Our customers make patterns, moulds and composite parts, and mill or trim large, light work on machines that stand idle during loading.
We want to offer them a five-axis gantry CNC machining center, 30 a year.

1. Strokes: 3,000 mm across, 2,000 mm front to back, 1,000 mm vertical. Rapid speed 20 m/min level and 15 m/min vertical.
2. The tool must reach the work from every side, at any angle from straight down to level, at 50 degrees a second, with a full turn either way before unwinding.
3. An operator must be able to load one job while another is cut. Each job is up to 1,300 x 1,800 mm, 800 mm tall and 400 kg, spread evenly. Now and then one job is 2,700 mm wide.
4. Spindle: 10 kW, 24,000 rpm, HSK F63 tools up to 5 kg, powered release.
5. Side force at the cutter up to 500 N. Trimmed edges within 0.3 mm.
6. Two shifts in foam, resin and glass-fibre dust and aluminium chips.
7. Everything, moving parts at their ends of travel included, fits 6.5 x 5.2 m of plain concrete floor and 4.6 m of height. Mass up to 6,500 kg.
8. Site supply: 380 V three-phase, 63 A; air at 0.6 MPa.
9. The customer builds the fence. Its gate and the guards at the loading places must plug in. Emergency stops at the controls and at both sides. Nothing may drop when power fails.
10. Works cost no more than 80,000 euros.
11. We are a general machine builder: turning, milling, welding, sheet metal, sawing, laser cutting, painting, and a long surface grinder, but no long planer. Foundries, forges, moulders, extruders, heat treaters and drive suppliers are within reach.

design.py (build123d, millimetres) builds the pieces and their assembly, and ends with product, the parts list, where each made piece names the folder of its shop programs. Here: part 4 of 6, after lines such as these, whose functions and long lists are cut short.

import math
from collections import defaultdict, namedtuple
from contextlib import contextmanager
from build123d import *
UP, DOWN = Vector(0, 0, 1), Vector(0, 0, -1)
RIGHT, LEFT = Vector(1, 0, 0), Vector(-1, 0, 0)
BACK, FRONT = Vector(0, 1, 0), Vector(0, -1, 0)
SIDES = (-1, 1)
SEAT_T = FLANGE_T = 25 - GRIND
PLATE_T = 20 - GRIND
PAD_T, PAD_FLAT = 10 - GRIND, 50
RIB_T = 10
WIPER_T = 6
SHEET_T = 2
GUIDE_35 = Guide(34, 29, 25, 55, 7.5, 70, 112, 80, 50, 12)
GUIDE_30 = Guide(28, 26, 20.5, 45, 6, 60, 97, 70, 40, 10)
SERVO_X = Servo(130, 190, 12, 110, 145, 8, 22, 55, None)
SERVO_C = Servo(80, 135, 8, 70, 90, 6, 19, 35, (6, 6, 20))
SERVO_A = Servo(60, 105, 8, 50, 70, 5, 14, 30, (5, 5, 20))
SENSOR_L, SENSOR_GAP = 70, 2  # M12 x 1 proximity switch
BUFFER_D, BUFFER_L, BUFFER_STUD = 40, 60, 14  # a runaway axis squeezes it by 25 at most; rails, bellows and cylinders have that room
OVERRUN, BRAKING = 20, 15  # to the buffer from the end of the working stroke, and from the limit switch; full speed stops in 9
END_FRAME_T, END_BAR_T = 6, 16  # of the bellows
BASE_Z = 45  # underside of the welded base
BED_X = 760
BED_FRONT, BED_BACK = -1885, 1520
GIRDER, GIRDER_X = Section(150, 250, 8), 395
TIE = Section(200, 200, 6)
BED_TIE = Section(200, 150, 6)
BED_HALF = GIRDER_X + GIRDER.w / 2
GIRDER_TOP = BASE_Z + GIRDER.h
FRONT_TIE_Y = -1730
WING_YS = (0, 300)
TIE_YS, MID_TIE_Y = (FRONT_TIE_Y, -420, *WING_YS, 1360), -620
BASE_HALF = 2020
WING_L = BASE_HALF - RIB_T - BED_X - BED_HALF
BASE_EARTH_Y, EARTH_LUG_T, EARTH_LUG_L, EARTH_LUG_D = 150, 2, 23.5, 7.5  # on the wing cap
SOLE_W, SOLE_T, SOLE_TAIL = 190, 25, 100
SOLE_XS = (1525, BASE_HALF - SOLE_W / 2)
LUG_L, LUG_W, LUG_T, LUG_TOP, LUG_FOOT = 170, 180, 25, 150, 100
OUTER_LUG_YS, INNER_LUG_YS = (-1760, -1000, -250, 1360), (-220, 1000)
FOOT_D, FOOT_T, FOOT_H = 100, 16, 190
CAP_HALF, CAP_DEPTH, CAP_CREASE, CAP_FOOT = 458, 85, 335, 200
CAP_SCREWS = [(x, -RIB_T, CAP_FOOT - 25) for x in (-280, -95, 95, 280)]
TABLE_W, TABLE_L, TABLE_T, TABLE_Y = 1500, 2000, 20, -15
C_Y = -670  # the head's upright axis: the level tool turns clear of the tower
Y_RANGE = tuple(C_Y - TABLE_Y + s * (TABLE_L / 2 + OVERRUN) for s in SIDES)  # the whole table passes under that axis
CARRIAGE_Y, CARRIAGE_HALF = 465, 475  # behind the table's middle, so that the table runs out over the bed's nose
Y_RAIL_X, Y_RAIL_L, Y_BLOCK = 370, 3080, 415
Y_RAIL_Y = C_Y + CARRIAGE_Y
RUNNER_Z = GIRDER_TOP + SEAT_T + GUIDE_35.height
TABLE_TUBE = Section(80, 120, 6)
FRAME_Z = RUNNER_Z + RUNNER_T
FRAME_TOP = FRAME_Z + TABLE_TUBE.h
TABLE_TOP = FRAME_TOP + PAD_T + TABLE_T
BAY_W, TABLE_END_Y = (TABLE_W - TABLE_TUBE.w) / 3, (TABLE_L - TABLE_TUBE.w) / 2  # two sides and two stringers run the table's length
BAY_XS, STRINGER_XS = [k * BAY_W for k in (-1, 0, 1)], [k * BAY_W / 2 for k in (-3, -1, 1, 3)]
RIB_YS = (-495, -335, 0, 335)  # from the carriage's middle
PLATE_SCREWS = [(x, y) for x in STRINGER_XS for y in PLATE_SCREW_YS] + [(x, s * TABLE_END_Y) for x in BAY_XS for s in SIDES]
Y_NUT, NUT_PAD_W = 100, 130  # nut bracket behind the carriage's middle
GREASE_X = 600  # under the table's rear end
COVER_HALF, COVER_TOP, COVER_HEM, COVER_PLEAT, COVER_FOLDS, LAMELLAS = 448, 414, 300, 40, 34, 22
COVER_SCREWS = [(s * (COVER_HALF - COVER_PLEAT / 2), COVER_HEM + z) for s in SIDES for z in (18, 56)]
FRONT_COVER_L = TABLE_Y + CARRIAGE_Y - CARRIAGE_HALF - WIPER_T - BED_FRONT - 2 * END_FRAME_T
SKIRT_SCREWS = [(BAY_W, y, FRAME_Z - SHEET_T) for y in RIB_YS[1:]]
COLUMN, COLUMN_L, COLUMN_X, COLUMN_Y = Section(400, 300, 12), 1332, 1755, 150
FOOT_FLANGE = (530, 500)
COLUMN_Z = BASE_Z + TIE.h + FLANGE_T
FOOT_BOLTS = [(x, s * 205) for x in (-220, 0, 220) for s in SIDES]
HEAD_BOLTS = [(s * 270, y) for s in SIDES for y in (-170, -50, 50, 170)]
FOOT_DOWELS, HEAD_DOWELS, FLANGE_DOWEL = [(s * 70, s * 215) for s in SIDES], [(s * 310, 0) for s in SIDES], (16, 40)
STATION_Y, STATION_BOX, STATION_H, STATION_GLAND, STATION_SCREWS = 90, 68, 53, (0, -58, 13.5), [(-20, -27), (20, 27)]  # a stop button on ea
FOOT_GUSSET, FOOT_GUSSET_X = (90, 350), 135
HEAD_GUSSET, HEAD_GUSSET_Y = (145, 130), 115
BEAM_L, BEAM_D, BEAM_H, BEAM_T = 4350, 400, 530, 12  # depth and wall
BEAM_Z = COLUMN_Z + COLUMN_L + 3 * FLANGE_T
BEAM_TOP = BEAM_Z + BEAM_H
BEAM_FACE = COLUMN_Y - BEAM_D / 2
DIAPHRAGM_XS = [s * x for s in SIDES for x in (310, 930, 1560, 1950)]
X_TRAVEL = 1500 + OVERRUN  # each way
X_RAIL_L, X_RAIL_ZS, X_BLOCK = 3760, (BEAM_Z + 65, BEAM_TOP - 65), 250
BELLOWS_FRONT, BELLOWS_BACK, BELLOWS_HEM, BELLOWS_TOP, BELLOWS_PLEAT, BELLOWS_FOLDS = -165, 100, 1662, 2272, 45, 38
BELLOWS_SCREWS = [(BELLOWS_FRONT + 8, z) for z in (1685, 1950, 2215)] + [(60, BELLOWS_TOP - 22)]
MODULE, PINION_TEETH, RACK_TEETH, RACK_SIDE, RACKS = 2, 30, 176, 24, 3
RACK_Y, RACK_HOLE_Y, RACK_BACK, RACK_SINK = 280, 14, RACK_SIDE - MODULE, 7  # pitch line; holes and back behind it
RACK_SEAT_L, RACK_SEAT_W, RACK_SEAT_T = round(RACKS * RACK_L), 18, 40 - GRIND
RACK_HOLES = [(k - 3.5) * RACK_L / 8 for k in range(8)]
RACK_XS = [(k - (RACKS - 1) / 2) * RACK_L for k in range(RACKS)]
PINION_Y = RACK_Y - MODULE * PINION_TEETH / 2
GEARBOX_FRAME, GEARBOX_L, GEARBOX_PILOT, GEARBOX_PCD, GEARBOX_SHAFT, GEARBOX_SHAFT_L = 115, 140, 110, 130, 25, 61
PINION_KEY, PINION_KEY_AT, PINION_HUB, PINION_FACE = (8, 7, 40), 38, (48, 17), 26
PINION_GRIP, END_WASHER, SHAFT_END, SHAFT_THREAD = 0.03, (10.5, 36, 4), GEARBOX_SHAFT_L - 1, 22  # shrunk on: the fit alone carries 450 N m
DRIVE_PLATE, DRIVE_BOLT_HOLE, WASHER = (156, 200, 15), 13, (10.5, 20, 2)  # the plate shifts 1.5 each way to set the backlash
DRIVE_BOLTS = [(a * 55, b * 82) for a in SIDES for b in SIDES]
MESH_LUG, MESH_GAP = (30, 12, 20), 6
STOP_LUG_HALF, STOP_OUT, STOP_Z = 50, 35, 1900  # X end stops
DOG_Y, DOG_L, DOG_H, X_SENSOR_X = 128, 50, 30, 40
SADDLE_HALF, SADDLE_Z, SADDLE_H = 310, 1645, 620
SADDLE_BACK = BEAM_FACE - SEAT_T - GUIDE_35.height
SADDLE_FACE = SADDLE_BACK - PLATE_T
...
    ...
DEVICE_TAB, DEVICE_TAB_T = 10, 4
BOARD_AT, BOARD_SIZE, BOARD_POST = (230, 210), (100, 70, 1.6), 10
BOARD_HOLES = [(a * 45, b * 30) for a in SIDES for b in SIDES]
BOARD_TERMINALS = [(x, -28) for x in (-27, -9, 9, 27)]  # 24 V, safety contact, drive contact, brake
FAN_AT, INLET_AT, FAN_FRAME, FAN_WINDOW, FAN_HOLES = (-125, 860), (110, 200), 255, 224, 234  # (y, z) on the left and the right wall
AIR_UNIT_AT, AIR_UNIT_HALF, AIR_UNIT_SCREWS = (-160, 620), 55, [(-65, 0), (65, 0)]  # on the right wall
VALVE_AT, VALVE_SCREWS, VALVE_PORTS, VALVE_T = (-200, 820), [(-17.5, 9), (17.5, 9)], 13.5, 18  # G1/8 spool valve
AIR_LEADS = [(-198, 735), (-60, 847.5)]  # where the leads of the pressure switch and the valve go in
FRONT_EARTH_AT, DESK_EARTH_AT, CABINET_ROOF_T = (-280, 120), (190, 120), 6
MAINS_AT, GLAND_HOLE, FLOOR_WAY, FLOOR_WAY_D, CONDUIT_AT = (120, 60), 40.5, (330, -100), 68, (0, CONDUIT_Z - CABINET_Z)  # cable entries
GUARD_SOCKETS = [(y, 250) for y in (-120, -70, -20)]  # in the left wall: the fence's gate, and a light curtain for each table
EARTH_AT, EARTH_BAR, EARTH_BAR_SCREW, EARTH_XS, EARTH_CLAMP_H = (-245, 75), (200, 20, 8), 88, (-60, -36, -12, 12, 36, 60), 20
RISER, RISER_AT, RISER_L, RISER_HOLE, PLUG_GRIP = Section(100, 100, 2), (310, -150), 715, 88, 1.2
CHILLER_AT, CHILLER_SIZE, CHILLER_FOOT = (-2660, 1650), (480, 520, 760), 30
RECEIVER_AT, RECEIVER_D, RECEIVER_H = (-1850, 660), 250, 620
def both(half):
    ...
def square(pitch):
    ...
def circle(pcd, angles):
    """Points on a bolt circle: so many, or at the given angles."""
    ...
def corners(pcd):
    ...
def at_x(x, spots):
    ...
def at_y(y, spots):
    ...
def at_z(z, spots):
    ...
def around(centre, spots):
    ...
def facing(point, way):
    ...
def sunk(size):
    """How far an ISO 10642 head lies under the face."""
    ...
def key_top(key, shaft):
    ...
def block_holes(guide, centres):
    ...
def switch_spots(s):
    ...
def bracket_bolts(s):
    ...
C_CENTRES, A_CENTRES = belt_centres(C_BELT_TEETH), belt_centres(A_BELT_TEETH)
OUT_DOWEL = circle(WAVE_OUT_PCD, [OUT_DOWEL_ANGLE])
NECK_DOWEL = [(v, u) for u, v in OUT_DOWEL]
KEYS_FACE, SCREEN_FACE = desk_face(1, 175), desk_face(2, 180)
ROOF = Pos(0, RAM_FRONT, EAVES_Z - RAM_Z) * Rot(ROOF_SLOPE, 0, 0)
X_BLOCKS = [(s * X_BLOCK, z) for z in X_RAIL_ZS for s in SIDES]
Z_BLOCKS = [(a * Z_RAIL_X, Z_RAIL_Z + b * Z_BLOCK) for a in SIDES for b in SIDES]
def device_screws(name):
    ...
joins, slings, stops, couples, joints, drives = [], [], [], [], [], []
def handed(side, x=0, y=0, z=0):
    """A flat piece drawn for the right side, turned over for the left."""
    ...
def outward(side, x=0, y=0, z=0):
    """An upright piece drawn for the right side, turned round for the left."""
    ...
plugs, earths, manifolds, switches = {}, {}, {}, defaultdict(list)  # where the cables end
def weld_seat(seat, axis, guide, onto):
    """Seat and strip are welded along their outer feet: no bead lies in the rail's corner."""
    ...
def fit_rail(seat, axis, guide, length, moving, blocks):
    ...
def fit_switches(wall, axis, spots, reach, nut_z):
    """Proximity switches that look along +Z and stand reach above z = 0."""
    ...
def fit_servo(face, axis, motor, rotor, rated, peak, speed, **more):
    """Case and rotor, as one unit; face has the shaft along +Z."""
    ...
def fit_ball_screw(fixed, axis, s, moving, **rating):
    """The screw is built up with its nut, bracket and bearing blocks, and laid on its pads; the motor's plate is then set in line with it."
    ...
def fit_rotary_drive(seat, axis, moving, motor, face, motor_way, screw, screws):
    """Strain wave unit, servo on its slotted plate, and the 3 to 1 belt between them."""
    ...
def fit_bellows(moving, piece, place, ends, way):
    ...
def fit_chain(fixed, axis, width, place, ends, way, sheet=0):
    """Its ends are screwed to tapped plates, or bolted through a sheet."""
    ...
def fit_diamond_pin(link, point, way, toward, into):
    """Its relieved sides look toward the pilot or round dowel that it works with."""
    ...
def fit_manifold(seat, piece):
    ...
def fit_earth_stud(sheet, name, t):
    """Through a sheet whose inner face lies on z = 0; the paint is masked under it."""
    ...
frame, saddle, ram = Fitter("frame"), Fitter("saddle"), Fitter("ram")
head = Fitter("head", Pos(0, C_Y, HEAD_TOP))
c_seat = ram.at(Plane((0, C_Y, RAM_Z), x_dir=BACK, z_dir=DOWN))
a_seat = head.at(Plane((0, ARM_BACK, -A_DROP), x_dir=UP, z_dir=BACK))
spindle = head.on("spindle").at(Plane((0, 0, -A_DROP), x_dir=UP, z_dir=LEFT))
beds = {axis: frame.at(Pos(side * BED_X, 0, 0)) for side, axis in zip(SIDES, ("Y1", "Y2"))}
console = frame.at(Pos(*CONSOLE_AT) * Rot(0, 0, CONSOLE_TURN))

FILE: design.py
desk = console.at(Pos(0, 0, DESK_Z))
cabinet = frame.at(Pos(*CABINET_AT, CABINET_Z))
door = cabinet.at(Pos(0, -CABINET_D / 2 - DOOR_GAP, 0))
earth_bar = cabinet.at(Plane((EARTH_AT[0], GEAR_Y, EARTH_AT[1]), x_dir=RIGHT, z_dir=FRONT))
base_earth = frame.at(Plane((-BASE_HALF, COLUMN_Y + BASE_EARTH_Y, BASE_Z + TIE.h / 2), x_dir=DOWN, z_dir=LEFT))
stop_stations = {s: frame.at(Plane((s * (COLUMN_X + COLUMN.w / 2), COLUMN_Y + STATION_Y, COLUMN_Z + FLANGE_T + COLUMN_L / 2), x_dir=BACK * s, z_dir=RIGHT * s)) for s in SIDES}
Y_SCREW = Plane((0, TABLE_Y + CARRIAGE_Y + Y_NUT, PAD_TOP + SCREW_H), x_dir=LEFT, z_dir=BACK).location
Z_SCREW = Plane((0, Z_SCREW_Y, Z_NUT), x_dir=LEFT, z_dir=UP).location
SCREW_SEAT = Plane((0, -SCREW_H, 0), x_dir=LEFT, z_dir=BACK).location
Y_SEATS = [Pos(s * Y_RAIL_X, Y_RAIL_Y, GIRDER_TOP) * Rot(0, 0, 90) for s in SIDES]
X_SEATS = [Pos(0, BEAM_FACE, z) * Rot(90, 0, 0) for z in X_RAIL_ZS]
Z_SEATS = [Plane((s * Z_RAIL_X, SADDLE_FACE - POST.h, Z_RAIL_Z), x_dir=UP * s, z_dir=FRONT).location for s in SIDES]
BED_ENDS = (Pos(0, BED_FRONT, 0), Pos(0, BED_BACK, 0) * Rot(0, 0, 180))
HINGES = [Pos(-DOOR_HALF - HINGE_D / 2, DOOR_GAP - HINGE_D / 2, z) for z in HINGE_ZS]
SWITCH_REACH = SCREW_H - NUT_BRACKET_LOW - SENSOR_GAP


def weld_base():
    """One MIG weldment. Like the other frames it goes to a heat treater for stress relief; its seats are ground and drilled afterwards."""
    at, girders, feet = stations(SCREW_Y), {}, []
    nut, wall = TABLE_Y + CARRIAGE_Y + Y_NUT, at.motor - MOTOR_PLATE_T
    for side, bed in zip(SIDES, beds.values()):
        pair = girders[side] = {s: bed.put("Bed girder", Pos(s * GIRDER_X, (BED_FRONT + BED_BACK) / 2, BASE_Z + GIRDER.h / 2), travel=300) for s in SIDES}
        ties = [bed.put("Bed tie", Pos(0, y, BASE_Z + BED_TIE.h / 2), travel=300, weld=pair.values())
                for y in (FRONT_TIE_Y, nut + at.tail - 60, MID_TIE_Y, *WING_YS, nut + wall - PLATE_T - BED_TIE.w / 2)]
        bed.put("Tail pad", Pos(0, nut + at.tail, PAD_TOP), weld=[ties[1]])
        pad = bed.put("Thrust pad", Pos(0, nut + at.thrust, PAD_TOP), weld=[ties[-1]])
        bed.put("Y motor wall", Y_SCREW * Pos(0, 0, wall), BACK, weld=[ties[-1], pad])
        for s, seat in zip(SIDES, Y_SEATS):
            weld_seat(bed.at(seat), "Y", GUIDE_35, pair[s])
        for end in BED_ENDS:
            bed.at(end).put("Bed end plate", way=FRONT, weld=pair.values())
        for s, y in [(side, y) for y in OUTER_LUG_YS] + [(-side, y) for y in INNER_LUG_YS]:
            lug = bed.at(outward(s, BED_HALF, y, LUG_TOP))
            plate = lug.put("Foot lug", way=RIGHT, weld=[pair[s]])
            for k in SIDES:
                lug.put("Lug gusset", Pos(0, k * (LUG_W / 2 - 25), -LUG_T), RIGHT, weld=[pair[s], plate])
            feet.append(lug.point(LUG_FOOT, 0, 0))
    for y in TIE_YS:
        frame.put("Cross tie", Pos(0, y, BASE_Z + TIE.h / 2), travel=300, weld=[girders[s][-s] for s in SIDES])
    for side in SIDES:
        wing = [frame.put("Wing tube", Pos(side * (BED_X + BED_HALF + WING_L / 2), y, BASE_Z + TIE.h / 2), RIGHT * side, weld=[girders[side][side]]) for y in WING_YS]
        frame.put("Wing cap", Pos(side * (BASE_HALF - RIB_T / 2), COLUMN_Y, BASE_Z + TIE.h / 2), RIGHT * side, weld=wing)
        frame.put("Column seat", Pos(side * COLUMN_X, COLUMN_Y, BASE_Z + TIE.h), weld=wing)
        for x in SOLE_XS:
            frame.put("Sole plate", Pos(side * x, COLUMN_Y, BASE_Z), DOWN, 20, weld=wing)
            feet.append(Vector(side * x, COLUMN_Y + (FOOT_FLANGE[1] + SOLE_TAIL) / 2, BASE_Z))
    frame.step([frame.copy("Levelling foot", Pos(p.X, p.Y, 0)) for p in feet], DOWN, FOOT_H)
    frame.fasten("Foot nut", feet, UP, FOOT_H)
    base_earth.put("Earth lug", travel=20)
    base_earth.fasten("Earth screw", [(0, 0, EARTH_LUG_T)], UP, 30)


def weld_table(table, carriage):
    z = FRAME_Z + TABLE_TUBE.h / 2
    sides = [table.put("Table side", Pos(s * STRINGER_XS[-1], 0, z) * Rot(0, 0, 90 * s), travel=200) for s in SIDES]
    ends = [table.put("Table end", Pos(0, s * TABLE_END_Y, z) * Rot(0, 0, 90 + 90 * s), BACK * s, weld=sides) for s in SIDES]
    beams = [sides[0], *(table.put("Table stringer", Pos(x, 0, z), travel=200, weld=ends) for x in STRINGER_XS[1:-1]), sides[1]]
    ribs = [[carriage.put("Table rib", Pos(x, y, z), travel=200, weld=beams[k:k + 2]) for y in RIB_YS] for k, x in enumerate(BAY_XS)]
    for s in SIDES:
        carriage.put("Table runner", Pos(s * Y_RAIL_X, 0, RUNNER_Z), DOWN, weld=[*ribs[1 + s], ends[1]])
    carriage.at(Plane((GUIDE_35.block_w / 2 - Y_RAIL_X, 0, FRAME_Z), x_dir=FRONT, z_dir=DOWN)).put("Table datum strip", weld=[*ribs[0], ends[1]])
    carriage.put("Table nut pad", Pos(0, 0, RUNNER_Z), DOWN, weld=[ribs[1][RIB_YS.index(0)]])
    for s, over in zip(SIDES, ([bay[0] for bay in ribs], ends[1:])):
        carriage.put("Table bellows plate", Pos(0, s * (CARRIAGE_HALF + WIPER_T / 2), 0), BACK * s, weld=over)
    for x, beam in zip(STRINGER_XS, beams):
        table.put("Table long pad", Pos(x, 0, FRAME_TOP) * Rot(0, 0, 90), weld=[beam])
    for s, end in zip(SIDES, ends):
        table.put("Table end pad", Pos(0, s * TABLE_END_Y, FRAME_TOP), weld=[end])


def build_y_axis(axis, bed):
    table = bed.on(f"table {axis[1]}").at(Pos(0, TABLE_Y, 0))
    carriage = table.at(Pos(0, CARRIAGE_Y, 0))
    blocks = [(a * Y_RAIL_X, b * Y_BLOCK) for a in SIDES for b in SIDES]
    carriage.on("frame").at(Pos(0, 0, RUNNER_Z)).joint(axis, "slide", table.body, BACK, range=Y_RANGE)
    for seat in Y_SEATS:
        fit_rail(bed.at(seat), "Y", GUIDE_35, Y_RAIL_L, table.body, [TABLE_Y + CARRIAGE_Y - Y_RAIL_Y + s * Y_BLOCK for s in SIDES])
    fit_switches(bed.at(Y_SCREW * SCREW_SEAT), axis, switch_spots(SCREW_Y), SWITCH_REACH, -SEAT_T)
    fit_ball_screw(bed.at(Y_SCREW), axis, SCREW_Y, table.body, rated=2600, peak=6300, speed=333)  # 18.6 and 45 N m on a lead of 40
    for name, side, end, y in zip(("Front", "Rear"), SIDES, BED_ENDS, (BED_FRONT + END_FRAME_T + FRONT_COVER_L, BED_BACK - END_FRAME_T)):
        ends = [bed.at(end * Pos(0, END_FRAME_T / 2, COVER_HEM)), carriage.at(Pos(0, side * (CARRIAGE_HALF + WIPER_T + END_FRAME_T / 2), COVER_HEM))]
        fit_bellows(bed.on(table.body), f"{name} bed bellows", Pos(0, y, COVER_HEM), [(link, "Bed bellows frame") for link in ends], UP)
        bed.at(end).fasten("Cap screw M5x16", at_y(-RIB_T, COVER_SCREWS), FRONT)
        with bed.at(end).aside(f"{axis} {name.lower()} cap", FRONT):
            cap = bed.at(end).put("Bed cap")
            for s in SIDES:
                bed.at(end).put("Bed cap cheek", Pos(s * (CAP_HALF + SHEET_T / 2), 0, 0), RIGHT * s, weld=[cap])
        bed.at(end * Pos(0, -SHEET_T, 0)).fasten("Button screw M6x12", CAP_SCREWS, FRONT)
    with table.aside(f"{axis} table frame"):
        weld_table(table, carriage)
        fit_manifold(table.at(Plane((GREASE_X, TABLE_END_Y, FRAME_Z), x_dir=LEFT, z_dir=DOWN)), "Grease block")
    carriage.fasten("Cap screw M8x70", at_z(FRAME_Z, block_holes(GUIDE_35, blocks)))
    bed.on(table.body).at(Y_SCREW).put("Y nut shim", Pos(0, SCREW_Y.reach, 0))
    carriage.fasten("Cap screw M10x80", [(x, Y_NUT + y, FRAME_Z) for x, y in bracket_bolts(SCREW_Y)])
    for s, pair in zip(SIDES, (COVER_SCREWS[:2], COVER_SCREWS[2:])):
        for end in SIDES:  # reached from the side of the bed, with the skirt off
            carriage.fasten("Cap screw M5x12", at_y(end * CARRIAGE_HALF, pair), FRONT * end, then=(RIGHT * s * 100, BACK * 1600))
        skirt = carriage.at(outward(s))
        skirt.step([skirt.copy("Table skirt")], RIGHT, 45, then=(BACK * s * 1600,))
        skirt.fasten("Button screw M6x12", SKIRT_SCREWS, DOWN, then=(RIGHT * 45, BACK * s * 1600))
    table.put("Table plate", Pos(0, 0, TABLE_TOP - TABLE_T))
    table.fasten("Sunk screw M6x25", at_z(TABLE_TOP - sunk(6), PLATE_SCREWS))


def build_column(side):
    column = frame.at(Pos(side * COLUMN_X, COLUMN_Y, COLUMN_Z + FLANGE_T))
    with column.aside(f"{'left' if side < 0 else 'right'} column", path=[[0, 0, 50], [side * 700, 0, 0]]):
        foot = column.put("Column foot", Pos(0, 0, -FLANGE_T))
        tube = column.put("Column", handed(side, z=COLUMN_L / 2), weld=[foot])
        top = column.put("Column head", Pos(0, 0, COLUMN_L), weld=[tube])
        for a, b in square(2):
            column.put("Foot gusset", Pos(a * FOOT_GUSSET_X, b * COLUMN.h / 2, 0) * Rot(0, 0, 90 * b), BACK * b, weld=[tube, foot])
            column.put("Head gusset", outward(a, COLUMN.w / 2, b * HEAD_GUSSET_Y, COLUMN_L), RIGHT * a, 160, weld=[tube, top])
    for s in SIDES:
        column.fasten("Cap screw M20x45", [(x, y, 0) for x, y in FOOT_BOLTS if s * y > 0])
    station = stop_stations[side]
    station.step([station.copy("Stop station"), station.copy("Stop station head", Pos(0, 0, STATION_H))])
    station.fasten("Cap screw M4x12", at_z(DEVICE_TAB_T, STATION_SCREWS), travel=STATION_H + 20)


def build_beam():
    """The diaphragms are welded in before the rear web closes the box."""
    mid, rear, tray_z = BEAM_Z + BEAM_H / 2, BEAM_FACE + BEAM_D, X_CHAIN_LOW - ANCHOR_RISE
    post = X_TRAVEL + STOP_LUG_HALF + BUFFER_L
    with frame.aside("beam"):
        web = frame.put("Beam web", Pos(0, BEAM_FACE + BEAM_T / 2, mid))
        low, top = [frame.put("Beam chord", Pos(0, COLUMN_Y, mid + s * (BEAM_H - BEAM_T) / 2), BACK, weld=[web]) for s in SIDES]
        for x in DIAPHRAGM_XS:
            frame.put("Beam diaphragm", Pos(x, COLUMN_Y, mid), BACK, BEAM_D, weld=[web, low, top])
        back = frame.put("Beam web", Pos(0, rear - BEAM_T / 2, mid), BACK, weld=[low, top])
        for s in SIDES:
            frame.put("Beam end plate", Pos(s * (BEAM_L + RIB_T) / 2, 0, BEAM_Z), RIGHT * s, weld=[web, back, low, top])
        for seat in X_SEATS:
            weld_seat(frame.at(seat), "X", GUIDE_35, web)
        frame.put("Rack seat", Pos(0, RACK_Y, BEAM_TOP), weld=[top])
        frame.put("Rack datum strip", Pos(0, RACK_Y + RACK_BACK, BEAM_TOP) * Rot(0, 0, 180), weld=[top])
        for s in SIDES:
            frame.put("Beam pad", Pos(s * COLUMN_X, COLUMN_Y, BEAM_Z) * Rot(180, 0, 0), DOWN, weld=[low])
            frame.put("Buffer post", Pos(s * (post + 10), BEAM_FACE, STOP_Z), FRONT, weld=[web])
            frame.put("Switch dog", Pos(s * (X_TRAVEL - BRAKING + X_SENSOR_X + DOG_L / 2), DOG_Y, BEAM_TOP), weld=[top])
        for x in (TRAY_X, TRAY_X + TRAY_L):
            brackets = [frame.put("Tray bracket", Pos(x + k * TRAY_L / 6, rear, tray_z - TRAY_T), BACK, weld=[back]) for k in (1, 3, 5)]
            tray = frame.put("Chain tray", Pos(x, X_CHAIN_Y, tray_z), weld=brackets)
        frame.put("Chain anchor", Pos(0, X_CHAIN_Y, tray_z), weld=[tray])
    for side, s in square(2):
        frame.fasten("Cap screw M20x45", [(side * COLUMN_X + x, COLUMN_Y + y, BEAM_Z - 2 * FLANGE_T) for x, y in HEAD_BOLTS if s * x > 0], DOWN, 200)
    for k, side in enumerate(SIDES, 1):  # the dowels keep the bridge square to the beds
        column = frame.at(Pos(side * COLUMN_X, COLUMN_Y, 0))
        for low, top in zip(FOOT_DOWELS, HEAD_DOWELS):
            column.press("Flange dowel", [(*low, COLUMN_Z + FLANGE_T - FLANGE_DOWEL[1])], UP, f"Column foot-{k}", 450)
            column.press("Flange dowel", [(*top, BEAM_Z - 2 * FLANGE_T + FLANGE_DOWEL[1])], DOWN, f"Column head-{k}", 250)
    for seat in X_SEATS:
        fit_rail(frame.at(seat), "X", GUIDE_35, X_RAIL_L, "saddle", both(X_BLOCK))
    for x in RACK_XS:
        rack = frame.at(Pos(x, RACK_Y, BEAM_TOP + RACK_SEAT_T))
        rack.put("Rack")
        rack.fasten("Cap screw M6x30", [(u, RACK_HOLE_Y, RACK_SIDE - RACK_SINK) for u in RACK_HOLES])
    for s in SIDES:
        stops.append({"joint": "X", "at": s * X_TRAVEL, "between": ["Saddle stop lug-1", *frame.fasten("Buffer", [(s * post, BEAM_FACE - STOP_OUT, STOP_Z)], LEFT * s, 30)]})


def build_saddle():
    """Saddle, tower and shelf are one weldment; the gearbox drops in from above on its plate, and is pushed into mesh."""
    gear_z, bolts = SHELF_TOP + DRIVE_PLATE[2], around((0, PINION_Y), DRIVE_BOLTS)
    gear = saddle.at(Plane((0, PINION_Y, gear_z), x_dir=BACK, z_dir=DOWN))
    lug = saddle.at(Pos(0, PINION_Y - DRIVE_PLATE[1] / 2 - MESH_GAP, SHELF_TOP))
    frame.at(Pos(0, SADDLE_BACK, BEAM_Z + BEAM_H / 2)).joint("X", "slide", "saddle", RIGHT, range=both(X_TRAVEL))
    gear.joint("X pinion", "hinge", "X pinion")
    with saddle.aside("saddle", path=[[0, -30, 0], [0, 0, 120], [0, -700, 0]]):  # lifted over the rack, then pushed home
        plate = saddle.put("Saddle plate", Pos(0, SADDLE_BACK, SADDLE_Z))
        posts = [saddle.put(f"{name} tower post", Pos(0, 0, POST_Z), FRONT, weld=[plate]) for name in ("Left", "Right")]
        saddle.put("Tower sill", Pos(0, SADDLE_FACE, SADDLE_Z), DOWN, weld=[plate, *posts])
        saddle.put("Tower cap", Pos(0, Z_SCREW_Y, TOWER_TOP + PLATE_T), weld=[plate, *posts])
        for z in (stations(SCREW_Z).thrust + BLOCK_T / 2, stations(SCREW_Z).tail - BLOCK_T / 2):
            saddle.at(Z_SCREW * SCREW_SEAT).put("Z screw pad", Pos(0, z, 0), travel=150, weld=[plate])
        for s, seat, post in zip(SIDES, Z_SEATS, posts):
            weld_seat(saddle.at(seat), "Z", GUIDE_30, post)
            saddle.put("Cylinder arm pad", outward(s, TOWER_HALF, POST_Y, CYLINDER_Z - ARM_PLATE_T), RIGHT * s, weld=[post])
        shelf = saddle.put("Saddle shelf", Pos(0, 0, SHELF_Z), BACK, weld=[plate])
        for s in SIDES:
            saddle.put("Shelf rib", Pos(s * SHELF_RIB_X, SADDLE_BACK, SHELF_TOP) * Rot(0, 0, 90), BACK + UP, weld=[plate, shelf])
            saddle.put("Saddle cheek", Pos(s * (SADDLE_HALF + WIPER_T / 2), 0, SADDLE_Z + SADDLE_H / 2), RIGHT * s, weld=[plate])
        saddle.put("Saddle stop lug", Pos(0, SADDLE_BACK, STOP_Z), BACK, weld=[plate])
        saddle.put("Chain anchor", Pos(0, X_CHAIN_Y, SHELF_Z) * Rot(180, 0, 0), DOWN, weld=[shelf])
        saddle.put("Pinion guard", Pos(0, 0, SHELF_Z - PINION_GUARD.width), DOWN, weld=[shelf])
        lug.put("Mesh lug", weld=[shelf])
        screw = lug.at(Pos(0, 0, DRIVE_PLATE[2] / 2))
        screw.fasten("Mesh nut", [(0, -MESH_LUG[1], 0)], FRONT, 15)
        screw.fasten("Cap screw M6x30", [(0, MESH_GAP - 30, 0)], FRONT)
        fit_switches(saddle.at(Z_SCREW * SCREW_SEAT), "Z", switch_spots(SCREW_Z), SWITCH_REACH, -PAD_T - PLATE_T)
        fit_switches(saddle.at(Pos(0, DOG_Y, SHELF_Z) * Rot(180, 0, 0)), "X", [(s * X_SENSOR_X, 0) for s in SIDES], SHELF_Z - BEAM_TOP - DOG_H - SENSOR_GAP, -SHELF_T)
        fit_manifold(saddle.at(Plane((0, SADDLE_BACK, SADDLE_OIL_Z), x_dir=LEFT, z_dir=BACK)), "Oil distributor")
        saddle.fasten("Oil grommet", [(0, PINION_GUARD.line[1][1] - PINION_GUARD.t / 2, PINION_OIL_Z)], FRONT, 15)
    saddle.fasten("Cap screw M8x30", at_y(SADDLE_FACE, block_holes(GUIDE_35, X_BLOCKS)), FRONT)
    with gear.aside("X gearing", DOWN, 100):
        gear.step([gear.copy("Gearbox"), gear.on("X pinion").copy("Gearbox output"), gear.on("X rotor").copy("Gearbox input")])
        saddle.put("Gearbox plate", Pos(0, PINION_Y, gear_z), DOWN)
        gear.fasten("Cap screw M8x30", at_z(DRIVE_PLATE[2], corners(GEARBOX_PCD)))
        shaft = gear.on("X pinion")
        shaft.put("Pinion key", Pos(key_top(PINION_KEY, GEARBOX_SHAFT), 0, PINION_KEY_AT), RIGHT, 10)
        shaft.put("Pinion", travel=60, press=["Gearbox output-1"])
        shaft.fasten("End washer", [(0, 0, GEARBOX_SHAFT_L)], UP, 15)
        shaft.fasten("Cap screw M10x20", [(0, 0, GEARBOX_SHAFT_L + END_WASHER[2])])
    saddle.fasten("Washer", at_z(gear_z, bolts), UP, 15)
    saddle.fasten("Cap screw M10x30", at_z(gear_z + WASHER[2], bolts))
    rotor = fit_servo(gear.at(Pos(0, 0, -GEARBOX_L) * Rot(0, 0, -90)), "X", SERVO_X, "X rotor", rated=3400, peak=8600, speed=333)  # 11.5 and 28.7 N m, 10 to 1, radius 30
    joins.append(["Gearbox input-1", rotor, "clamp"])
    couples.append({"follows": "X pinion", "drive": "X", "ratio": -360 / (math.pi * MODULE * PINION_TEETH), "between": ["Pinion-1", "Rack-2"], "unit": True})
    couples.append({"follows": "X rotor", "drive": "X pinion", "ratio": 10, "between": ["Gearbox input-1", "Gearbox output-1"], "unit": True})
    for s, start in zip(SIDES, (-BEAM_L / 2, SIDE_X)):
        ends = [(link.at(Pos(s * x, 0, BELLOWS_HEM)), "Beam bellows frame") for link, x in ((frame, (BEAM_L - END_FRAME_T) / 2), (saddle, SIDE_X + END_FRAME_T / 2))]
        fit_bellows(saddle, "Beam bellows", Pos(start + END_FRAME_T, 0, BELLOWS_HEM), ends, FRONT)
        frame.fasten("Cap screw M5x16", at_x(s * (BEAM_L / 2 + RIB_T), BELLOWS_SCREWS), RIGHT * s)
        for point in at_x(s * SADDLE_HALF, BELLOWS_SCREWS):
            saddle.fasten("Cap screw M5x12", [point], LEFT * s)

def build_ram():
    saddle.at(Pos(0, Z_BLOCK_TOP, Z_RAIL_Z)).joint("Z", "slide", "ram", range=both(Z_TRAVEL))
    for seat in Z_SEATS:
        fit_rail(saddle.at(seat), "Z", GUIDE_30, Z_RAIL_L, "ram", both(Z_BLOCK))
    fit_ball_screw(saddle.at(Z_SCREW), "Z", SCREW_Z, "ram", rated=6500, peak=12000, speed=250, brake=True)  # 11.5 N m, and a peak of 28.7 held to 21.2 to spare the buffers, on a lead of 10
    c_seat.joint("C", "hinge", "head", range=both(365))  # the control counts the turns by the absolute encoder and the two switches
    with ram.aside("ram", FRONT):
        back = ram.put("Ram back", Pos(0, RAM_BACK, RAM_Z))
        for s in SIDES:
            ram.put("Ram runner", Pos(s * Z_RAIL_X, RAM_BACK, Z_RAIL_Z), BACK, weld=[back])
        ram.at(Plane((Z_RAIL_X + GUIDE_30.block_w / 2, RAM_BACK, Z_RAIL_Z), x_dir=DOWN, z_dir=BACK)).put("Ram datum strip", weld=[back])
        floor = ram.put("Ram floor", Pos(0, C_Y, RAM_Z), FRONT, weld=[back])
        for s, name in zip(SIDES, ("Left", "Right")):
            wall = ram.put(f"{name} ram side", Pos(0, 0, RAM_Z), RIGHT * s, weld=[back, floor])
            ram.put("Coil ledge", Pos(s * LEDGE_X, C_Y, COIL_TRAY_Z), FRONT, 200, weld=[wall])
        fit_switches(c_seat, "C", circle(2 * HEAD_SENSOR_R, C_SENSOR_ANGLES), WAVE_OUT + NECK_T - DOG_HEAD - SENSOR_GAP, 0)
    ram.fasten("Cap screw M8x55", at_y(RAM_FACE, block_holes(GUIDE_30, Z_BLOCKS)), FRONT)
    ram.at(Z_SCREW).put("Z nut shim", Pos(0, SCREW_Z.reach, 0), travel=200)
    ram.fasten("Cap screw M10x35", [(x, RAM_FACE, Z_NUT + z) for x, z in bracket_bolts(SCREW_Z)], FRONT)
    fit_manifold(ram.at(Plane((0, RAM_FACE, RAM_OIL_Z), x_dir=RIGHT, z_dir=FRONT)), "Oil distributor")
    posts = [(C_CENTRES + u, v) for u, v in C_POSTS]
    c_seat.fasten("C motor post", at_z(-FLANGE_T, posts), DOWN, 60)
    fit_rotary_drive(c_seat, "C", "head", SERVO_C, Pos(C_CENTRES, 0, C_MOTOR_Z), DOWN, "Cap screw M6x80", at_z(C_MOTOR_Z, posts))


def build_head():
    with head.aside("shoulder", DOWN, 150):
        ring = head.put("Neck ring")
        for z, way in ((NECK_T, UP), (0, DOWN)):
            fit_diamond_pin(head, *at_z(z, NECK_DOWEL), way, (0, 0, z), ring)
        c_seat.on("head").put("Cable liner", Pos(0, 0, COLLAR_Z) * Rot(180, 0, 0), travel=150)
        head.put("Head shoulder", way=DOWN)
        head.fasten("Cap screw M8x20", [(0, HEAD_SENSOR_R, 0)])
        head.press("Dowel", at_y(ARM_BACK + DOWEL_L / 2, SHOULDER_DOWELS[:1]), FRONT, "Head shoulder-1", DOWEL_L)
        dowel, diamond = at_y(ARM_BACK, SHOULDER_DOWELS)
        fit_diamond_pin(head, diamond, FRONT, dowel, "Head shoulder-1")
    head.fasten("Cap screw M6x45", at_z(-SHOULDER_WALL, circle(WAVE_OUT_PCD, 12)), DOWN)
    head.put("Head arm", Pos(0, ARM_BACK, 0), FRONT)
    head.fasten("Cap screw M8x50", at_y(ARM_BACK - ARM_FLOOR, SHOULDER_SCREWS), FRONT)
    a_seat.joint("A", "hinge", "spindle", range=[-180, 20])  # drawn at +90 of -90 to +110
    fit_switches(a_seat, "A", circle(2 * HEAD_SENSOR_R, A_SENSOR_ANGLES), WAVE_OUT - PILOT_L - DOG_HEAD - SENSOR_GAP, 0)
    fit_rotary_drive(a_seat, "A", "spindle", SERVO_A, Pos(A_CENTRES, 0, -ARM_FLOOR) * Rot(180, 0, 0), DOWN, "Cap screw M6x20",
                     [(A_CENTRES + u, v, -ARM_FLOOR - SERVO_PLATE_T) for u, v in A_PLATE_SCREWS])
    a_seat.fasten("Guard post", at_z(-ARM_FLOOR, GUARD_POSTS), DOWN, 80)
    a_seat.put("A belt guard", Pos(0, 0, LINER_END), DOWN)
    a_seat.fasten("Cap screw M5x55", at_z(LINER_END, GUARD_POSTS), DOWN)
    carrier = a_seat.on("spindle").at(Pos(0, 0, WAVE_OUT))
    in_hole, in_slot = [(v, u, SPINDLE_PLATE_T - DOWEL_L / 2) for u, v in SPINDLE_DOWELS]
    with carrier.aside("spindle plate", UP, 130):
        plate = carrier.put("Spindle plate")
        fit_diamond_pin(carrier, *at_z(0, OUT_DOWEL), DOWN, (0, 0, 0), plate)
        carrier.press("Dowel", [in_hole], UP, plate, DOWEL_L)
        carrier.put("A cable liner", Pos(0, 0, A_LINER_Z) * Rot(180, 0, 0), travel=160)
        carrier.fasten("Button screw M4x10", [(x, 0, A_LINER_Z + A_LINER_FLANGE[1]) for x in both(A_LINER_SCREW)], travel=40)
        carrier.fasten("Cap screw M8x20", at_z(-PILOT_L, circle(2 * HEAD_SENSOR_R, [A_DOG_ANGLE])), DOWN)
    carrier.fasten("Cap screw M6x20", at_z(SPINDLE_PLATE_T - SPINDLE_SINK, circle(WAVE_OUT_PCD, 12)), travel=60)
    tool = spindle.on("tool")
    with spindle.aside("motor spindle", BACK, 50):
        spindle.step([*(spindle.copy(f"Spindle {part}") for part in ("housing", "nose", "release cylinder")), tool.copy("Spindle shaft")])
        carrier.press("Dowel", [in_slot], UP, "Spindle housing-1", DOWEL_L + SPINDLE_FOOT_T)
    spindle.fasten("Cap screw M8x30", [(v, SPINDLE_FOOT_T - SPINDLE_HALF, u) for u, v in SPINDLE_SCREWS], BACK)
    spindle.joint("S", "hinge", "tool")
    drives.append({"joint": "S", "by": ["Spindle housing-1", "Spindle shaft-1"], "rated": 8, "peak": 9.5, "speed": 144000})  # 10 kW from 12,000 rpm
    holder = tool.put("Tool holder", clamp=["Spindle shaft-1"])  # by the drawbar's gripper
    tool.put("Cutter", clamp=[holder])  # by the collet
    head.put("Shoulder lid", Pos(0, 0, -SHOULDER_H), DOWN)
    head.fasten("Button screw M5x10", at_z(-SHOULDER_H - LID_T, LID_SCREWS), DOWN)
    head.put("Head cover", Pos(0, ARM_BACK - ARM_T, 0), FRONT)
    head.fasten("Cap screw M5x20", at_y(ARM_BACK - ARM_T - HEAD_COVER_GRIP, HEAD_COVER_SCREWS), FRONT)


def close_tower():
    hood = saddle.at(Pos(0, 0, TOWER_TOP))
    with hood.aside("motor hood", FRONT):
        shell = hood.put("Motor hood")
        for s in SIDES:
            hood.put("Motor hood cheek", Pos(s * (TOWER_HALF + SHEET_T / 2), 0, 0), RIGHT * s, weld=[shell])
    for fixed, moving in zip(TOWER_BAR_ZS, RAM_BAR_ZS):
        ends = [(saddle.at(Pos(0, TOWER_BAR_SCREW_Y, fixed)), "Tower bellows bar"), (ram.at(Pos(0, RAM_BACK, moving)), "Ram bellows bar")]
        fit_bellows(ram, "Tower bellows", Pos(0, Z_BELLOWS_Y, min(fixed, moving) + END_BAR_T / 2), ends, RIGHT)
        ram.fasten("Sunk screw M5x30", [(x, RAM_FACE + sunk(5), moving) for x in both(RAM_BAR_SCREW_X)], FRONT)
    for s in SIDES:
        hood.fasten("Button screw M5x10", [(s * TOWER_SIDE, y, PLATE_T / 2) for y in HOOD_SCREW_YS], RIGHT * s)
    regulator = saddle.at(Plane((-TOWER_HALF, POST_Y, REGULATOR_Z), x_dir=FRONT, z_dir=LEFT))
    regulator.put("Air regulator")
    regulator.fasten("Cap screw M5x12", [(0, s * REGULATOR_SCREW, DEVICE_TAB_T) for s in SIDES])
    oiler = saddle.at(Pos(*OILER_AT, SHELF_TOP))
    oiler.put("Lubricator", travel=550)
    oiler.fasten("Cap screw M5x12", [(0, s * OILER_SCREW, DEVICE_TAB_T) for s in SIDES])


def fit_tower_guards():
    """They go on last, and come off with cylinders and chain in place."""
    for s, name, piece in zip(SIDES, ("Left", "Right"), ("Saddle cover", "Right saddle cover")):
        saddle.step([saddle.copy(f"{name} tower guard", Pos(0, 0, POST_Z))], FRONT, 72, then=(DOWN * 700, RIGHT * s * 400))
        saddle.fasten("Button screw M5x10", at_x(s * TOWER_SIDE, GUARD_SCREWS), RIGHT * s)
        side = saddle.at(handed(s, z=SADDLE_Z + SADDLE_H / 2))
        with side.aside(f"{name.lower()} saddle cover", path=[[0, -30, 0], [s * 200, 0, 0]]):
            cover = side.put(piece)
            for k in SIDES:
                side.put("Saddle cover lid", Pos(0, 0, k * (SADDLE_H + SHEET_T) / 2), UP * k, weld=[cover])
        side.fasten("Button screw M5x8", at_x(SIDE_X + SHEET_T, SIDE_SCREWS + FOOT_SCREWS * (s > 0)), RIGHT)


def build_counterbalance(side):
    name, under = "left" if side < 0 else "right", CYLINDER_Z - ARM_PLATE_T
    with saddle.aside(f"{name} cylinder arm", RIGHT * side, 100):
        cheek = saddle.put("Cylinder arm cheek", Pos(side * (ARM_ROOT + BRACKET_T / 2), 0, under))
        arm = saddle.put("Cylinder arm", handed(side, CYLINDER_X, CYLINDER_Y, under + ARM_PLATE_T / 2), weld=[cheek])
        saddle.put("Cylinder arm gusset", outward(side, ARM_ROOT + BRACKET_T, POST_Y, under), RIGHT * side, weld=[cheek, arm])
    saddle.fasten("Cap screw M8x30", at_x(side * (ARM_ROOT + BRACKET_T), ARM_SCREWS), RIGHT * side)
    saddle.press("Arm dowel", at_x(side * (ARM_ROOT + BRACKET_T - ARM_DOWEL[1]), ARM_DOWELS), RIGHT * side, cheek, 30)
    bracket = ram.at(outward(side, RAM_HALF, CYLINDER_Y, ROD_Z))
    with bracket.aside(f"{name} rod bracket", RIGHT, 100):
        foot = bracket.put("Rod bracket foot")
        shelf = bracket.put("Rod bracket", way=RIGHT, weld=[foot])
        for s in SIDES:
            bracket.put("Rod bracket gusset", Pos(BRACKET_T, s * 34, -BRACKET_T), RIGHT + DOWN, weld=[foot, shelf])
    ram.fasten("Cap screw M8x25", at_x(side * (RAM_HALF + BRACKET_T), ROD_SCREWS), RIGHT * side)
    axis = Pos(side * CYLINDER_X, CYLINDER_Y, 0)
    with saddle.aside(f"{name} cylinder", UP, 700):
        saddle.step([saddle.copy("Balance cylinder", axis * Pos(0, 0, CYLINDER_Z)), ram.copy("Balance rod", axis * Pos(0, 0, ROD_SHOULDER))])
        ram.at(axis).put("Rod lock nut", Pos(0, 0, ROD_Z), DOWN, 60)
    saddle.at(axis).fasten("Cap screw M8x35", at_z(under, square(CYLINDER_HOLES)), DOWN)
    ram.at(axis).fasten("Rod nut", [(0, 0, ROD_Z - BRACKET_T)], DOWN, 40)


def close_ram():
    coil = ram.at(Pos(0, C_Y, COIL_TRAY_Z))
    with coil.aside("coil tray", path=[[0, 0, 25], [0, -400, 0]]):
        tray = coil.put("Coil tray")
        coil.put("Coil tube", way=DOWN, weld=[tray])
        coil.fasten("Tray grommet", [(0, 0, SHEET_T)], UP, 20)
    coil.fasten("Button screw M5x10", at_z(SHEET_T, COIL_TRAY_SCREWS))
    nose = ram.at(Pos(0, RAM_FRONT, RAM_Z))
    nose.put("Ram cover", way=FRONT, travel=120)
    for s in SIDES:
        nose.fasten("Button screw M5x10", at_x(s * (RAM_HALF + SHEET_T), RAM_COVER_SCREWS), RIGHT * s)
    roof = ram.at(Pos(0, 0, RAM_Z) * ROOF)
    roof.put("Ram roof")
    roof.at(Pos(0, 0, SHEET_T)).fasten("Button screw M5x10", ROOF_SCREWS)


def hang_chains():
    for name, link, x, y in (("Tower", saddle, TOWER_HALF, POST_Y), ("Ram", ram, RAM_HALF, C_Y)):
        arm = link.at(Pos(x, y, CHAIN_ARM_TOP))
        with arm.aside(f"{name.lower()} chain arm", RIGHT, 100):
            foot = arm.put("Chain arm foot")
            arm.put(f"{name} chain arm", way=RIGHT, weld=[foot])
        arm.fasten("Cap screw M6x16", at_x(WIPER_T, CHAIN_ARM_SCREWS), RIGHT)
    saddle.fasten("Loom grommet", [(TOWER_HALF + WIPER_T, POST_Y, LOOM_Z)], RIGHT, 30)
    ram.put("Ram cable seal", Plane((RAM_HALF - RIB_T, C_Y, LOOM_Z), x_dir=FRONT, z_dir=LEFT).location, LEFT, 30, press=["Right ram side-1"])
    saddle.fasten("Long loom grommet", [(POST_X, SADDLE_BACK, LOOM_Z)], BACK, 40)
    fit_chain(saddle, "Z", Z_CHAIN_W, Plane((Z_CHAIN_X, (POST_Y + C_Y) / 2, CHAIN_ARM_TOP + CHAIN_END_T), x_dir=UP, z_dir=LEFT),
              [link.at(Pos(Z_CHAIN_X, y, CHAIN_ARM_TOP)) for link, y in ((saddle, POST_Y), (ram, C_Y))], UP, CHAIN_ARM.t)
    fit_chain(frame, "X", X_CHAIN_W, Plane((CHAIN_END_T, X_CHAIN_Y, X_CHAIN_TOP - X_CHAIN_R), x_dir=RIGHT, z_dir=FRONT),
              [link.at(Plane((0, X_CHAIN_Y, z), x_dir=BACK, z_dir=RIGHT)) for link, z in ((frame, X_CHAIN_LOW), (saddle, X_CHAIN_TOP))], RIGHT)


def build_console():
    with console.aside("console"):
        base = console.put("Console base", Pos(0, 0, CASTOR_H))
        post = console.put("Console post", weld=[base])
        flange = desk.put("Console flange", weld=[post])
        with desk.aside("console floor"):
            floor = desk.put("Console floor", weld=[flange])
            desk.at(Pos(0, -DESK_FLOOR_T, 0)).press("Clinch nut M4", DESK_SCREWS[::2], FRONT, floor)
        with desk.aside("console desk"):
            shell = desk.put("Console desk", weld=[floor])
            desk.at(Pos(0, -SHEET_T, 0)).press("Clinch nut M4", DESK_SCREWS[1::2], FRONT, shell)
            for face in (SCREEN_FACE, KEYS_FACE):
                desk.at(face).press("Clinch nut M4", at_z(-SHEET_T, PANEL_SCREWS), DOWN, shell)
        for s in SIDES:
            desk.put("Console cheek", Pos(s * (DESK_HALF + SHEET_T / 2), 0, 0), RIGHT * s, weld=[shell, floor])
        fit_earth_stud(desk.at(Pos(*DESK_EARTH_AT, DESK_FLOOR_T)), "console", DESK_FLOOR_T)
        desk.fasten("Desk grommet", [(0, 0, DESK_FLOOR_T)], UP, 20)
        for x, y in CASTORS:
            castor = console.at(Pos(x, y, CASTOR_H) * Rot(0, 0, -90))
            castor.step([castor.copy("Castor"), castor.copy("Castor wheel")], DOWN)
            castor.fasten("Cap screw M6x25", at_z(CONSOLE_BASE[2], square(CASTOR_HOLES)))
            castor.fasten("Nyloc nut M6", at_z(-2, square(CASTOR_HOLES)), DOWN, 80)
        for face, parts in ((SCREEN_FACE, ("CNC unit", "CNC screen", "CNC keys")), (KEYS_FACE, ("Operator panel", "Operator keys", "Feed dial", "Spindle dial"))):
            desk.at(face).step([desk.at(face).copy(part) for part in parts])
            desk.at(face).fasten("Button screw M4x10", at_z(PANEL_T, PANEL_SCREWS))
        for x, parts in zip(BUTTON_XS, (("Stop button", "Stop button head"), ("Push button", "Push button cap"), ("Push button", "Push button cap"))):
            button = desk.at(SCREEN_FACE * Pos(x, BUTTON_Y, 0))
            button.step([button.copy(part) for part in parts], travel=50)
            button.fasten("Button nut", [(0, 0, -SHEET_T)], DOWN, 50)
        wheel = desk.at(Pos(DESK_HALF, *HANDWHEEL_AT))
        wheel.put("Handwheel", Pos(SHEET_T, 0, 0), RIGHT)
        wheel.fasten("Button screw M4x10", [(0, 0, s * HANDWHEEL_SCREW) for s in SIDES], LEFT)
        fitting = console.at(Plane((0, STAND.h / 2, CONDUIT_Z), x_dir=LEFT, z_dir=BACK))
        fitting.put("Conduit fitting")
        fitting.fasten("Button screw M4x10", at_z(DEVICE_TAB_T, square(FITTING_HOLES)))
        for s in SIDES:
            desk.fasten("Lead grommet", [(s * (DESK_HALF + SHEET_T), *LEAD_HOLE)], RIGHT * s, 20)
        desk.put("Console back", Pos(0, DESK_BACK, 0), BACK)
        desk.at(Pos(0, SHEET_T, 0)).fasten("Button screw M4x10", DESK_SCREWS, BACK)


def cabinet_wall(side, spot):
    """On the outside of a side wall, with Y upward."""
    return cabinet.at(Plane((side * CABINET_W / 2, *spot), x_dir=BACK * side, z_dir=RIGHT * side))


air_unit, tool_valve = cabinet_wall(1, AIR_UNIT_AT), cabinet_wall(1, VALVE_AT)


def hang_door():
    """It drops on to its hinge pins, and swings shut."""
    with door.aside("cabinet door", path=[[0, 0, HINGE_L / 2], [0, -300, 0]], turn={"at": list(door.at(HINGES[0]).point()), "axis": list(UP), "angle": -60}):
        sheet = door.put("Cabinet front")
        for s in SIDES:
            door.put("Door upright", Pos(s * DOOR_FRAME_X, DOOR_TUBE.h / 2, CABINET_H / 2), BACK, weld=[sheet])
        for z in (DOOR_FRAME_Z, CABINET_H - DOOR_FRAME_Z):
            door.put("Door rail", Pos(0, DOOR_TUBE.h / 2, z), BACK, weld=[sheet])
        door.put("Door stop", Pos(DOOR_HALF - DOOR_STOP_W / 2, 0, 0), BACK, weld=[sheet])
        for hinge in HINGES:
            door.put("Hinge barrel", hinge, LEFT, weld=[sheet])
        door.put("Door gasket", way=BACK, glue=[sheet])
        door.put("Breaker handle", Pos(BREAKER_AT[0], -SHEET_T, BREAKER_AT[1]), FRONT)
        door.fasten("Button screw M4x10", [(BREAKER_AT[0] + x, 0, BREAKER_AT[1]) for x in both(HANDLE_SCREW)], BACK)
        door.fasten("Pilot lamp", at_y(-SHEET_T, [LAMP_AT]), FRONT, 60)
        door.fasten("Button nut", at_y(0, [LAMP_AT]), BACK, 60)
        fit_earth_stud(door.at(facing(*at_y(0, [FRONT_EARTH_AT]), BACK)), "front", SHEET_T)
    cabinet.at(Pos(0, -DOOR_GAP - SHEET_T, 0)).fasten("Cap screw M4x12", DOOR_SCREWS, FRONT)


def build_cabinet():
    on_walls = [(cabinet_wall(-1, FAN_AT), "Filter fan", square(FAN_HOLES), 4, "Button screw M4x10", PANEL_T),
                (cabinet_wall(1, INLET_AT), "Inlet filter", square(FAN_HOLES), 4, "Button screw M4x10", PANEL_T),
                (cabinet_wall(-1, CONDUIT_AT), "Conduit fitting", square(FITTING_HOLES), 4, "Button screw M4x10", DEVICE_TAB_T),
                (air_unit, "Air service unit", AIR_UNIT_SCREWS, 4, "Button screw M4x10", DEVICE_TAB_T),
                (tool_valve, "Tool valve", VALVE_SCREWS, 3, "Cap screw M3x25", VALVE_T)]
    with cabinet.aside("cabinet"):
        floor = cabinet.put("Cabinet floor")
        for s in SIDES:
            cabinet.put("Cabinet plinth", Pos(0, s * (CABINET_D / 2 - 35), -SHEET_T - PLINTH.h / 2), DOWN, weld=[floor])
        with cabinet.aside("cabinet shell"):
            shell = cabinet.put("Cabinet shell", weld=[floor])
            for hinge in HINGES:
                door.put("Hinge pin", hinge, FRONT, weld=[shell])
            cabinet.at(Pos(0, SHEET_T, 0)).press("Clinch nut M4", DOOR_SCREWS, BACK, shell)
            for wall, unit, spots, size, screw, grip in on_walls:
                wall.press(f"Clinch nut M{size}", at_z(-SHEET_T, spots), DOWN, shell)
        cabinet.put("Mounting plate", travel=CABINET_H, weld=[shell])
        roof = cabinet.put("Cabinet roof", Pos(0, 0, CABINET_H), weld=[shell])
        for s, z, sheet in ((1, 0, floor), (-1, CABINET_H, roof)):
            cabinet.put("Cabinet rail", handed(s, 0, -CABINET_D / 2, z), FRONT, weld=[sheet])
        riser = cabinet.put("Cable riser", Pos(*RISER_AT, CABINET_H + CABINET_ROOF_T + RISER_L / 2), weld=[roof])
        mouth = cabinet.at(Pos(*RISER_AT, CABINET_H + CABINET_ROOF_T + RISER_L))
        cap = mouth.put("Riser cap", weld=[riser])
        mouth.put("Riser seal", Pos(0, 0, SHEET_T), travel=20, press=[cap])
        cabinet.step([cabinet.copy(name, Pos(x, GEAR_Y, z)) for name, (size, spots) in DEVICES.items() for x, z in spots], FRONT, CABINET_D + 20)
        cabinet.fasten("Button screw M5x10", at_y(GEAR_Y - DEVICE_TAB_T, [spot for name in DEVICES for spot in device_screws(name)]), FRONT)
        board = cabinet.at(Plane((BOARD_AT[0], GEAR_Y - BOARD_POST, BOARD_AT[1]), x_dir=RIGHT, z_dir=FRONT))
        board.fasten("Board spacer", at_z(-BOARD_POST, BOARD_HOLES), UP, 30)
        board.put("Brake board")
        board.fasten("Cap screw M3x16", at_z(BOARD_SIZE[2], BOARD_HOLES))
        for wall, unit, spots, size, screw, grip in on_walls:
            wall.put(unit, travel=120)
            wall.fasten(screw, at_z(grip, spots))
        for piece, nut, spots in (("Cable gland", "Gland nut", [MAINS_AT]), ("Guard socket", "Button nut", GUARD_SOCKETS)):
            cabinet.fasten(piece, at_x(-CABINET_W / 2, spots), LEFT, 60)
            cabinet.fasten(nut, at_x(SHEET_T - CABINET_W / 2, spots), RIGHT, 80, (UP * 15, FRONT * CABINET_D))
        cabinet.fasten("Lead grommet", at_x(CABINET_W / 2, AIR_LEADS), RIGHT, 20)
        cabinet.put("Floor cable seal", Pos(*FLOOR_WAY), travel=20, press=[floor])
        earth_bar.put("Earth bar", travel=CABINET_D)
        earth_bar.fasten("Earth screw", [(x, 0, EARTH_BAR[2]) for x in both(EARTH_BAR_SCREW)], UP, 30)
        hang_door()
    chiller = frame.at(Pos(*CHILLER_AT))
    chiller.step([chiller.copy("Chiller"), *(chiller.copy("Chiller foot", Pos(x, y)) for x, y in square(CHILLER_SIZE[0] - 80))])
    frame.put("Air receiver", Pos(*RECEIVER_AT))


with frame.aside("base"):
    weld_base()
for y_axis, y_bed in beds.items():
    build_y_axis(y_axis, y_bed)
for hand in SIDES:
    build_column(hand)
build_beam()
build_saddle()
build_ram()
close_tower()
for hand in SIDES:
    build_counterbalance(hand)
build_head()
hang_chains()
fit_tower_guards()
close_ram()
build_cabinet()
build_console()


# ================================================================ cables and hoses
POWER, SIGNAL, LEAD, AIR, WATER, OIL, EARTH = "orange plastic", "green plastic", "black rubber", "blue plastic", "white plastic", "clear", "yellow plastic"
LOOM_R, FLOOR_Z, DUCT_Y = 40, 8, -40
MOTOR_LINES = {"power": POWER, "encoder": SIGNAL}
MAINS_RAIL, SERVO_RAIL, CONTROL_RAIL = [("Distribution block", k) for k in range(3)]
Mark = namedtuple("Mark", "body at way")
Stretch = namedtuple("Stretch", "run lines plane")  # of a bundle: its middle, and where each line lies in the plane in which it starts
cables, wired = [], defaultdict(int)


def rounded(radius, *corners):
    """The marks of a run round corners (x, y, z) or (x, y, z, radius); a body's name stands before the corners that it carries."""
    points = []
    for corner in corners:
        if isinstance(corner, str):
            body = corner
        else:
            x, y, z, r = (*corner, radius)[:4]
            points.append((body, Vector(x, y, z), r))
    legs = [b[1] - a[1] for a, b in zip(points, points[1:])]
    room = [leg.length / (1 if k in (0, len(legs) - 1) else 2) - 0.5 for k, leg in enumerate(legs)]
    ways = [leg.normalized() for leg in legs]
    marks = [Mark(*points[0][:2], ways[0])]
    for k, (body, p, r) in enumerate(points[1:-1]):
        back = min(max(1, r * math.tan(math.radians(ways[k].get_angle(ways[k + 1])) / 2)), room[k], room[k + 1])
        marks += [Mark(body, p - ways[k] * back, ways[k]), Mark(body, p + ways[k + 1] * back, ways[k + 1])]
    return marks + [Mark(*points[-1][:2], ways[-1])]


def onward(run, radius, *corners):
    return run + rounded(radius, run[-1].body, run[-1].at, *corners)[1:] if corners else run


def beside(run, offset):
    """The run of a line that lies beside the middle of its bundle."""
    offset, way, marks = Vector(offset), run[0].way, []
    for mark in run:
        offset -= (way + mark.way) * (offset.dot(mark.way) / (1 + way.dot(mark.way)))
        way = mark.way
        marks.append(mark._replace(at=mark.at + offset))
    return marks


def lane(bundle, line):
    """Between two stretches the lines change places."""
    return [mark for run, lines, plane in bundle for mark in beside(run, plane.from_local_coords(lines[line][1:]))]


def in_layers(rows, width):
    """The lines of an energy chain, spread evenly across it."""
    room, lines = width - 2 * CHAIN_CHEEK, {}
    for side, row in zip(SIDES, rows):
        sizes = [LINES[name][0] for name in row]
        gap = (room - sum(sizes)) / (len(row) + 1)
        for k, name in enumerate(row):
            lines[name] = (sizes[k], (k + 1) * gap + sum(sizes[:k]) + (sizes[k] - room) / 2, side * (CHAIN_H / 2 - CHAIN_BAR) / 2)
    return lines


def lay(d, finish, marks):
    cables.append({"d": d, "finish": finish, "through": [[m.body, [round(v, 2) for v in m.at], [round(v, 4) for v in m.way]] for m in marks]})


def wire(d, finish, *corners):
    lay(d, finish, rounded(4 * d, *corners))


def bundled(d, finish, before, run, *after):
    """A cable that joins a bundle's lane after the corners before, and leaves it again."""
    lead_in = rounded(4 * d, "frame", *before, run[0].at)[:-1]
    turns_off = after and (Vector(after[0]) - run[-1].at).get_angle(run[-1].way) > 1
    lay(d, finish, lead_in + onward(run, 4 * d, *([run[-1].at + run[-1].way * 4 * d] if turns_off else []), *after))


def terminal(name, k=0):
    """The next free terminal of a unit in the cabinet, and a corner in front of it."""
    (w, h, depth), spots = DEVICES[name]
    columns = max(5, w // 34 * 2 + 1)
    row, column = divmod(wired[name, k], columns)
    wired[name, k] += 1
    x, z = spots[k][0] + (2 * column % columns - columns // 2) * 0.65 * w / columns, spots[k][1] + (0.035 * row - 0.385) * h
    return [cabinet.point(x, GEAR_Y - depth - 10, z), cabinet.point(x, DUCT_Y, z)]


def earth_clamp():
    """The next free clamp of the earth bar."""
    x = EARTH_XS[wired["Earth bar"]]
    wired["Earth bar"] += 1
    return [earth_bar.point(x, 0, z) for z in (EARTH_CLAMP_H, GEAR_Y - DUCT_Y)]


def board_terminal(k):
    x, z = BOARD_AT[0] + BOARD_TERMINALS[k][0], BOARD_AT[1] + BOARD_TERMINALS[k][1]
    return [cabinet.point(x, GEAR_Y - BOARD_POST - BOARD_SIZE[2], z), cabinet.point(x, DUCT_Y, z)]


def from_cabinet(line, finish, source, bundle, *after):
    run = lane(bundle, line)
    bundled(LINES[line][0], finish, [*source, (run[0].at.X, run[0].at.Y, source[-1].Z)], run, *after)


def wire_cabinet():
    def link(d, a, b, finish=LEAD):
        wire(d, finish, "frame", *a, *b[::-1])

    def feed(d, *units):
        for a, b in zip(units, units[1:]):
            link(d, terminal(a), terminal(b))

    wall, servos = -CABINET_W / 2, [(name, k) for name in ("Servo drive", "Head servo drive") for k in range(len(DEVICES[name][1]))]
    mains = terminal("Main breaker")
    link(26, [cabinet.point(p) for p in ((wall - 150, 900, 13 - CABINET_Z), (wall - 150, 560, 13 - CABINET_Z), (wall - 150, *MAINS_AT), (-200, *MAINS_AT), (-200, DUCT_Y, MAINS_AT[1]))], mains)
    link(8, [mains[1]], earth_clamp(), EARTH)
    link(CONTROL_D, earths["front"], earth_clamp(), EARTH)
    feed(16, "Main contactor", "Mains filter", "Spindle breaker", "Spindle inverter")
    feed(16, "Mains filter", "Servo breaker")
    feed(8, "Spindle inverter", "Braking resistor")
    feed(8, "Control breaker", "Power supply")
    feed(CONTROL_D, "Safety controller", "Main contactor")
    for rail, units in ((MAINS_RAIL, [(16, "Main breaker"), (16, "Main contactor"), (8, "Chiller breaker"), (8, "Control breaker")]),
                        (SERVO_RAIL, [(10, "Servo breaker"), *((10, *servo) for servo in servos)]),
                        (CONTROL_RAIL, [(CONTROL_D, name) for name in ("Power supply", "IO module", "Safety controller")])):
        for d, *unit in units:
            link(d, terminal(*rail), terminal(*unit))
    safety = ("Safety controller", 0)
    for chain in ([("IO module", 0), *servos, ("Spindle inverter", 0)],  # fieldbus
                  [safety, servos[0]], [safety, servos[1]], [safety, *servos[:1:-1], ("Spindle inverter", 0)]):  # safe torque off: each table, and the bridge
        for a, b in zip(chain, chain[1:]):
            link(CONTROL_D, terminal(*a), terminal(*b))
    link(CONTROL_D, terminal(*safety) + [cabinet.point(150, DUCT_Y, 560)], terminal("IO module"))  # stop signal and reset
    for spot in GUARD_SOCKETS:
        link(CONTROL_D, [cabinet.point(wall + x, *spot) for x in (BUTTON_L, 90)], terminal(*safety))
    for k, source in enumerate((terminal(*CONTROL_RAIL), terminal(*safety), terminal("IO module"))):
        link(CONTROL_D, source, board_terminal(k))
    fan = cabinet_wall(-1, FAN_AT)
    link(SWITCH_LEAD_D, terminal(*CONTROL_RAIL), [fan.point(0, 0, -90), fan.point(0, 0, -130)])
    link(SWITCH_LEAD_D, [*(door.point(LAMP_AT[0], y, LAMP_AT[1]) for y in (BUTTON_L, 70)), door.point(-DOOR_FRAME_X, 70, LAMP_AT[1])], terminal(*CONTROL_RAIL))
    for start, hole in zip(([air_unit.point(-38, y, 30) for y in (57, AIR_LEADS[0][1] - AIR_UNIT_AT[1])],
                            [tool_valve.point(x, 27.5, z) for x, z in ((68, VALVE_T / 2), (90, VALVE_T / 2), (90, 60), (AIR_LEADS[1][0] - VALVE_AT[0], 60))]), AIR_LEADS):
        link(CONTROL_D, [*start, cabinet.point(-wall - 55, *hole)], terminal("IO module"))
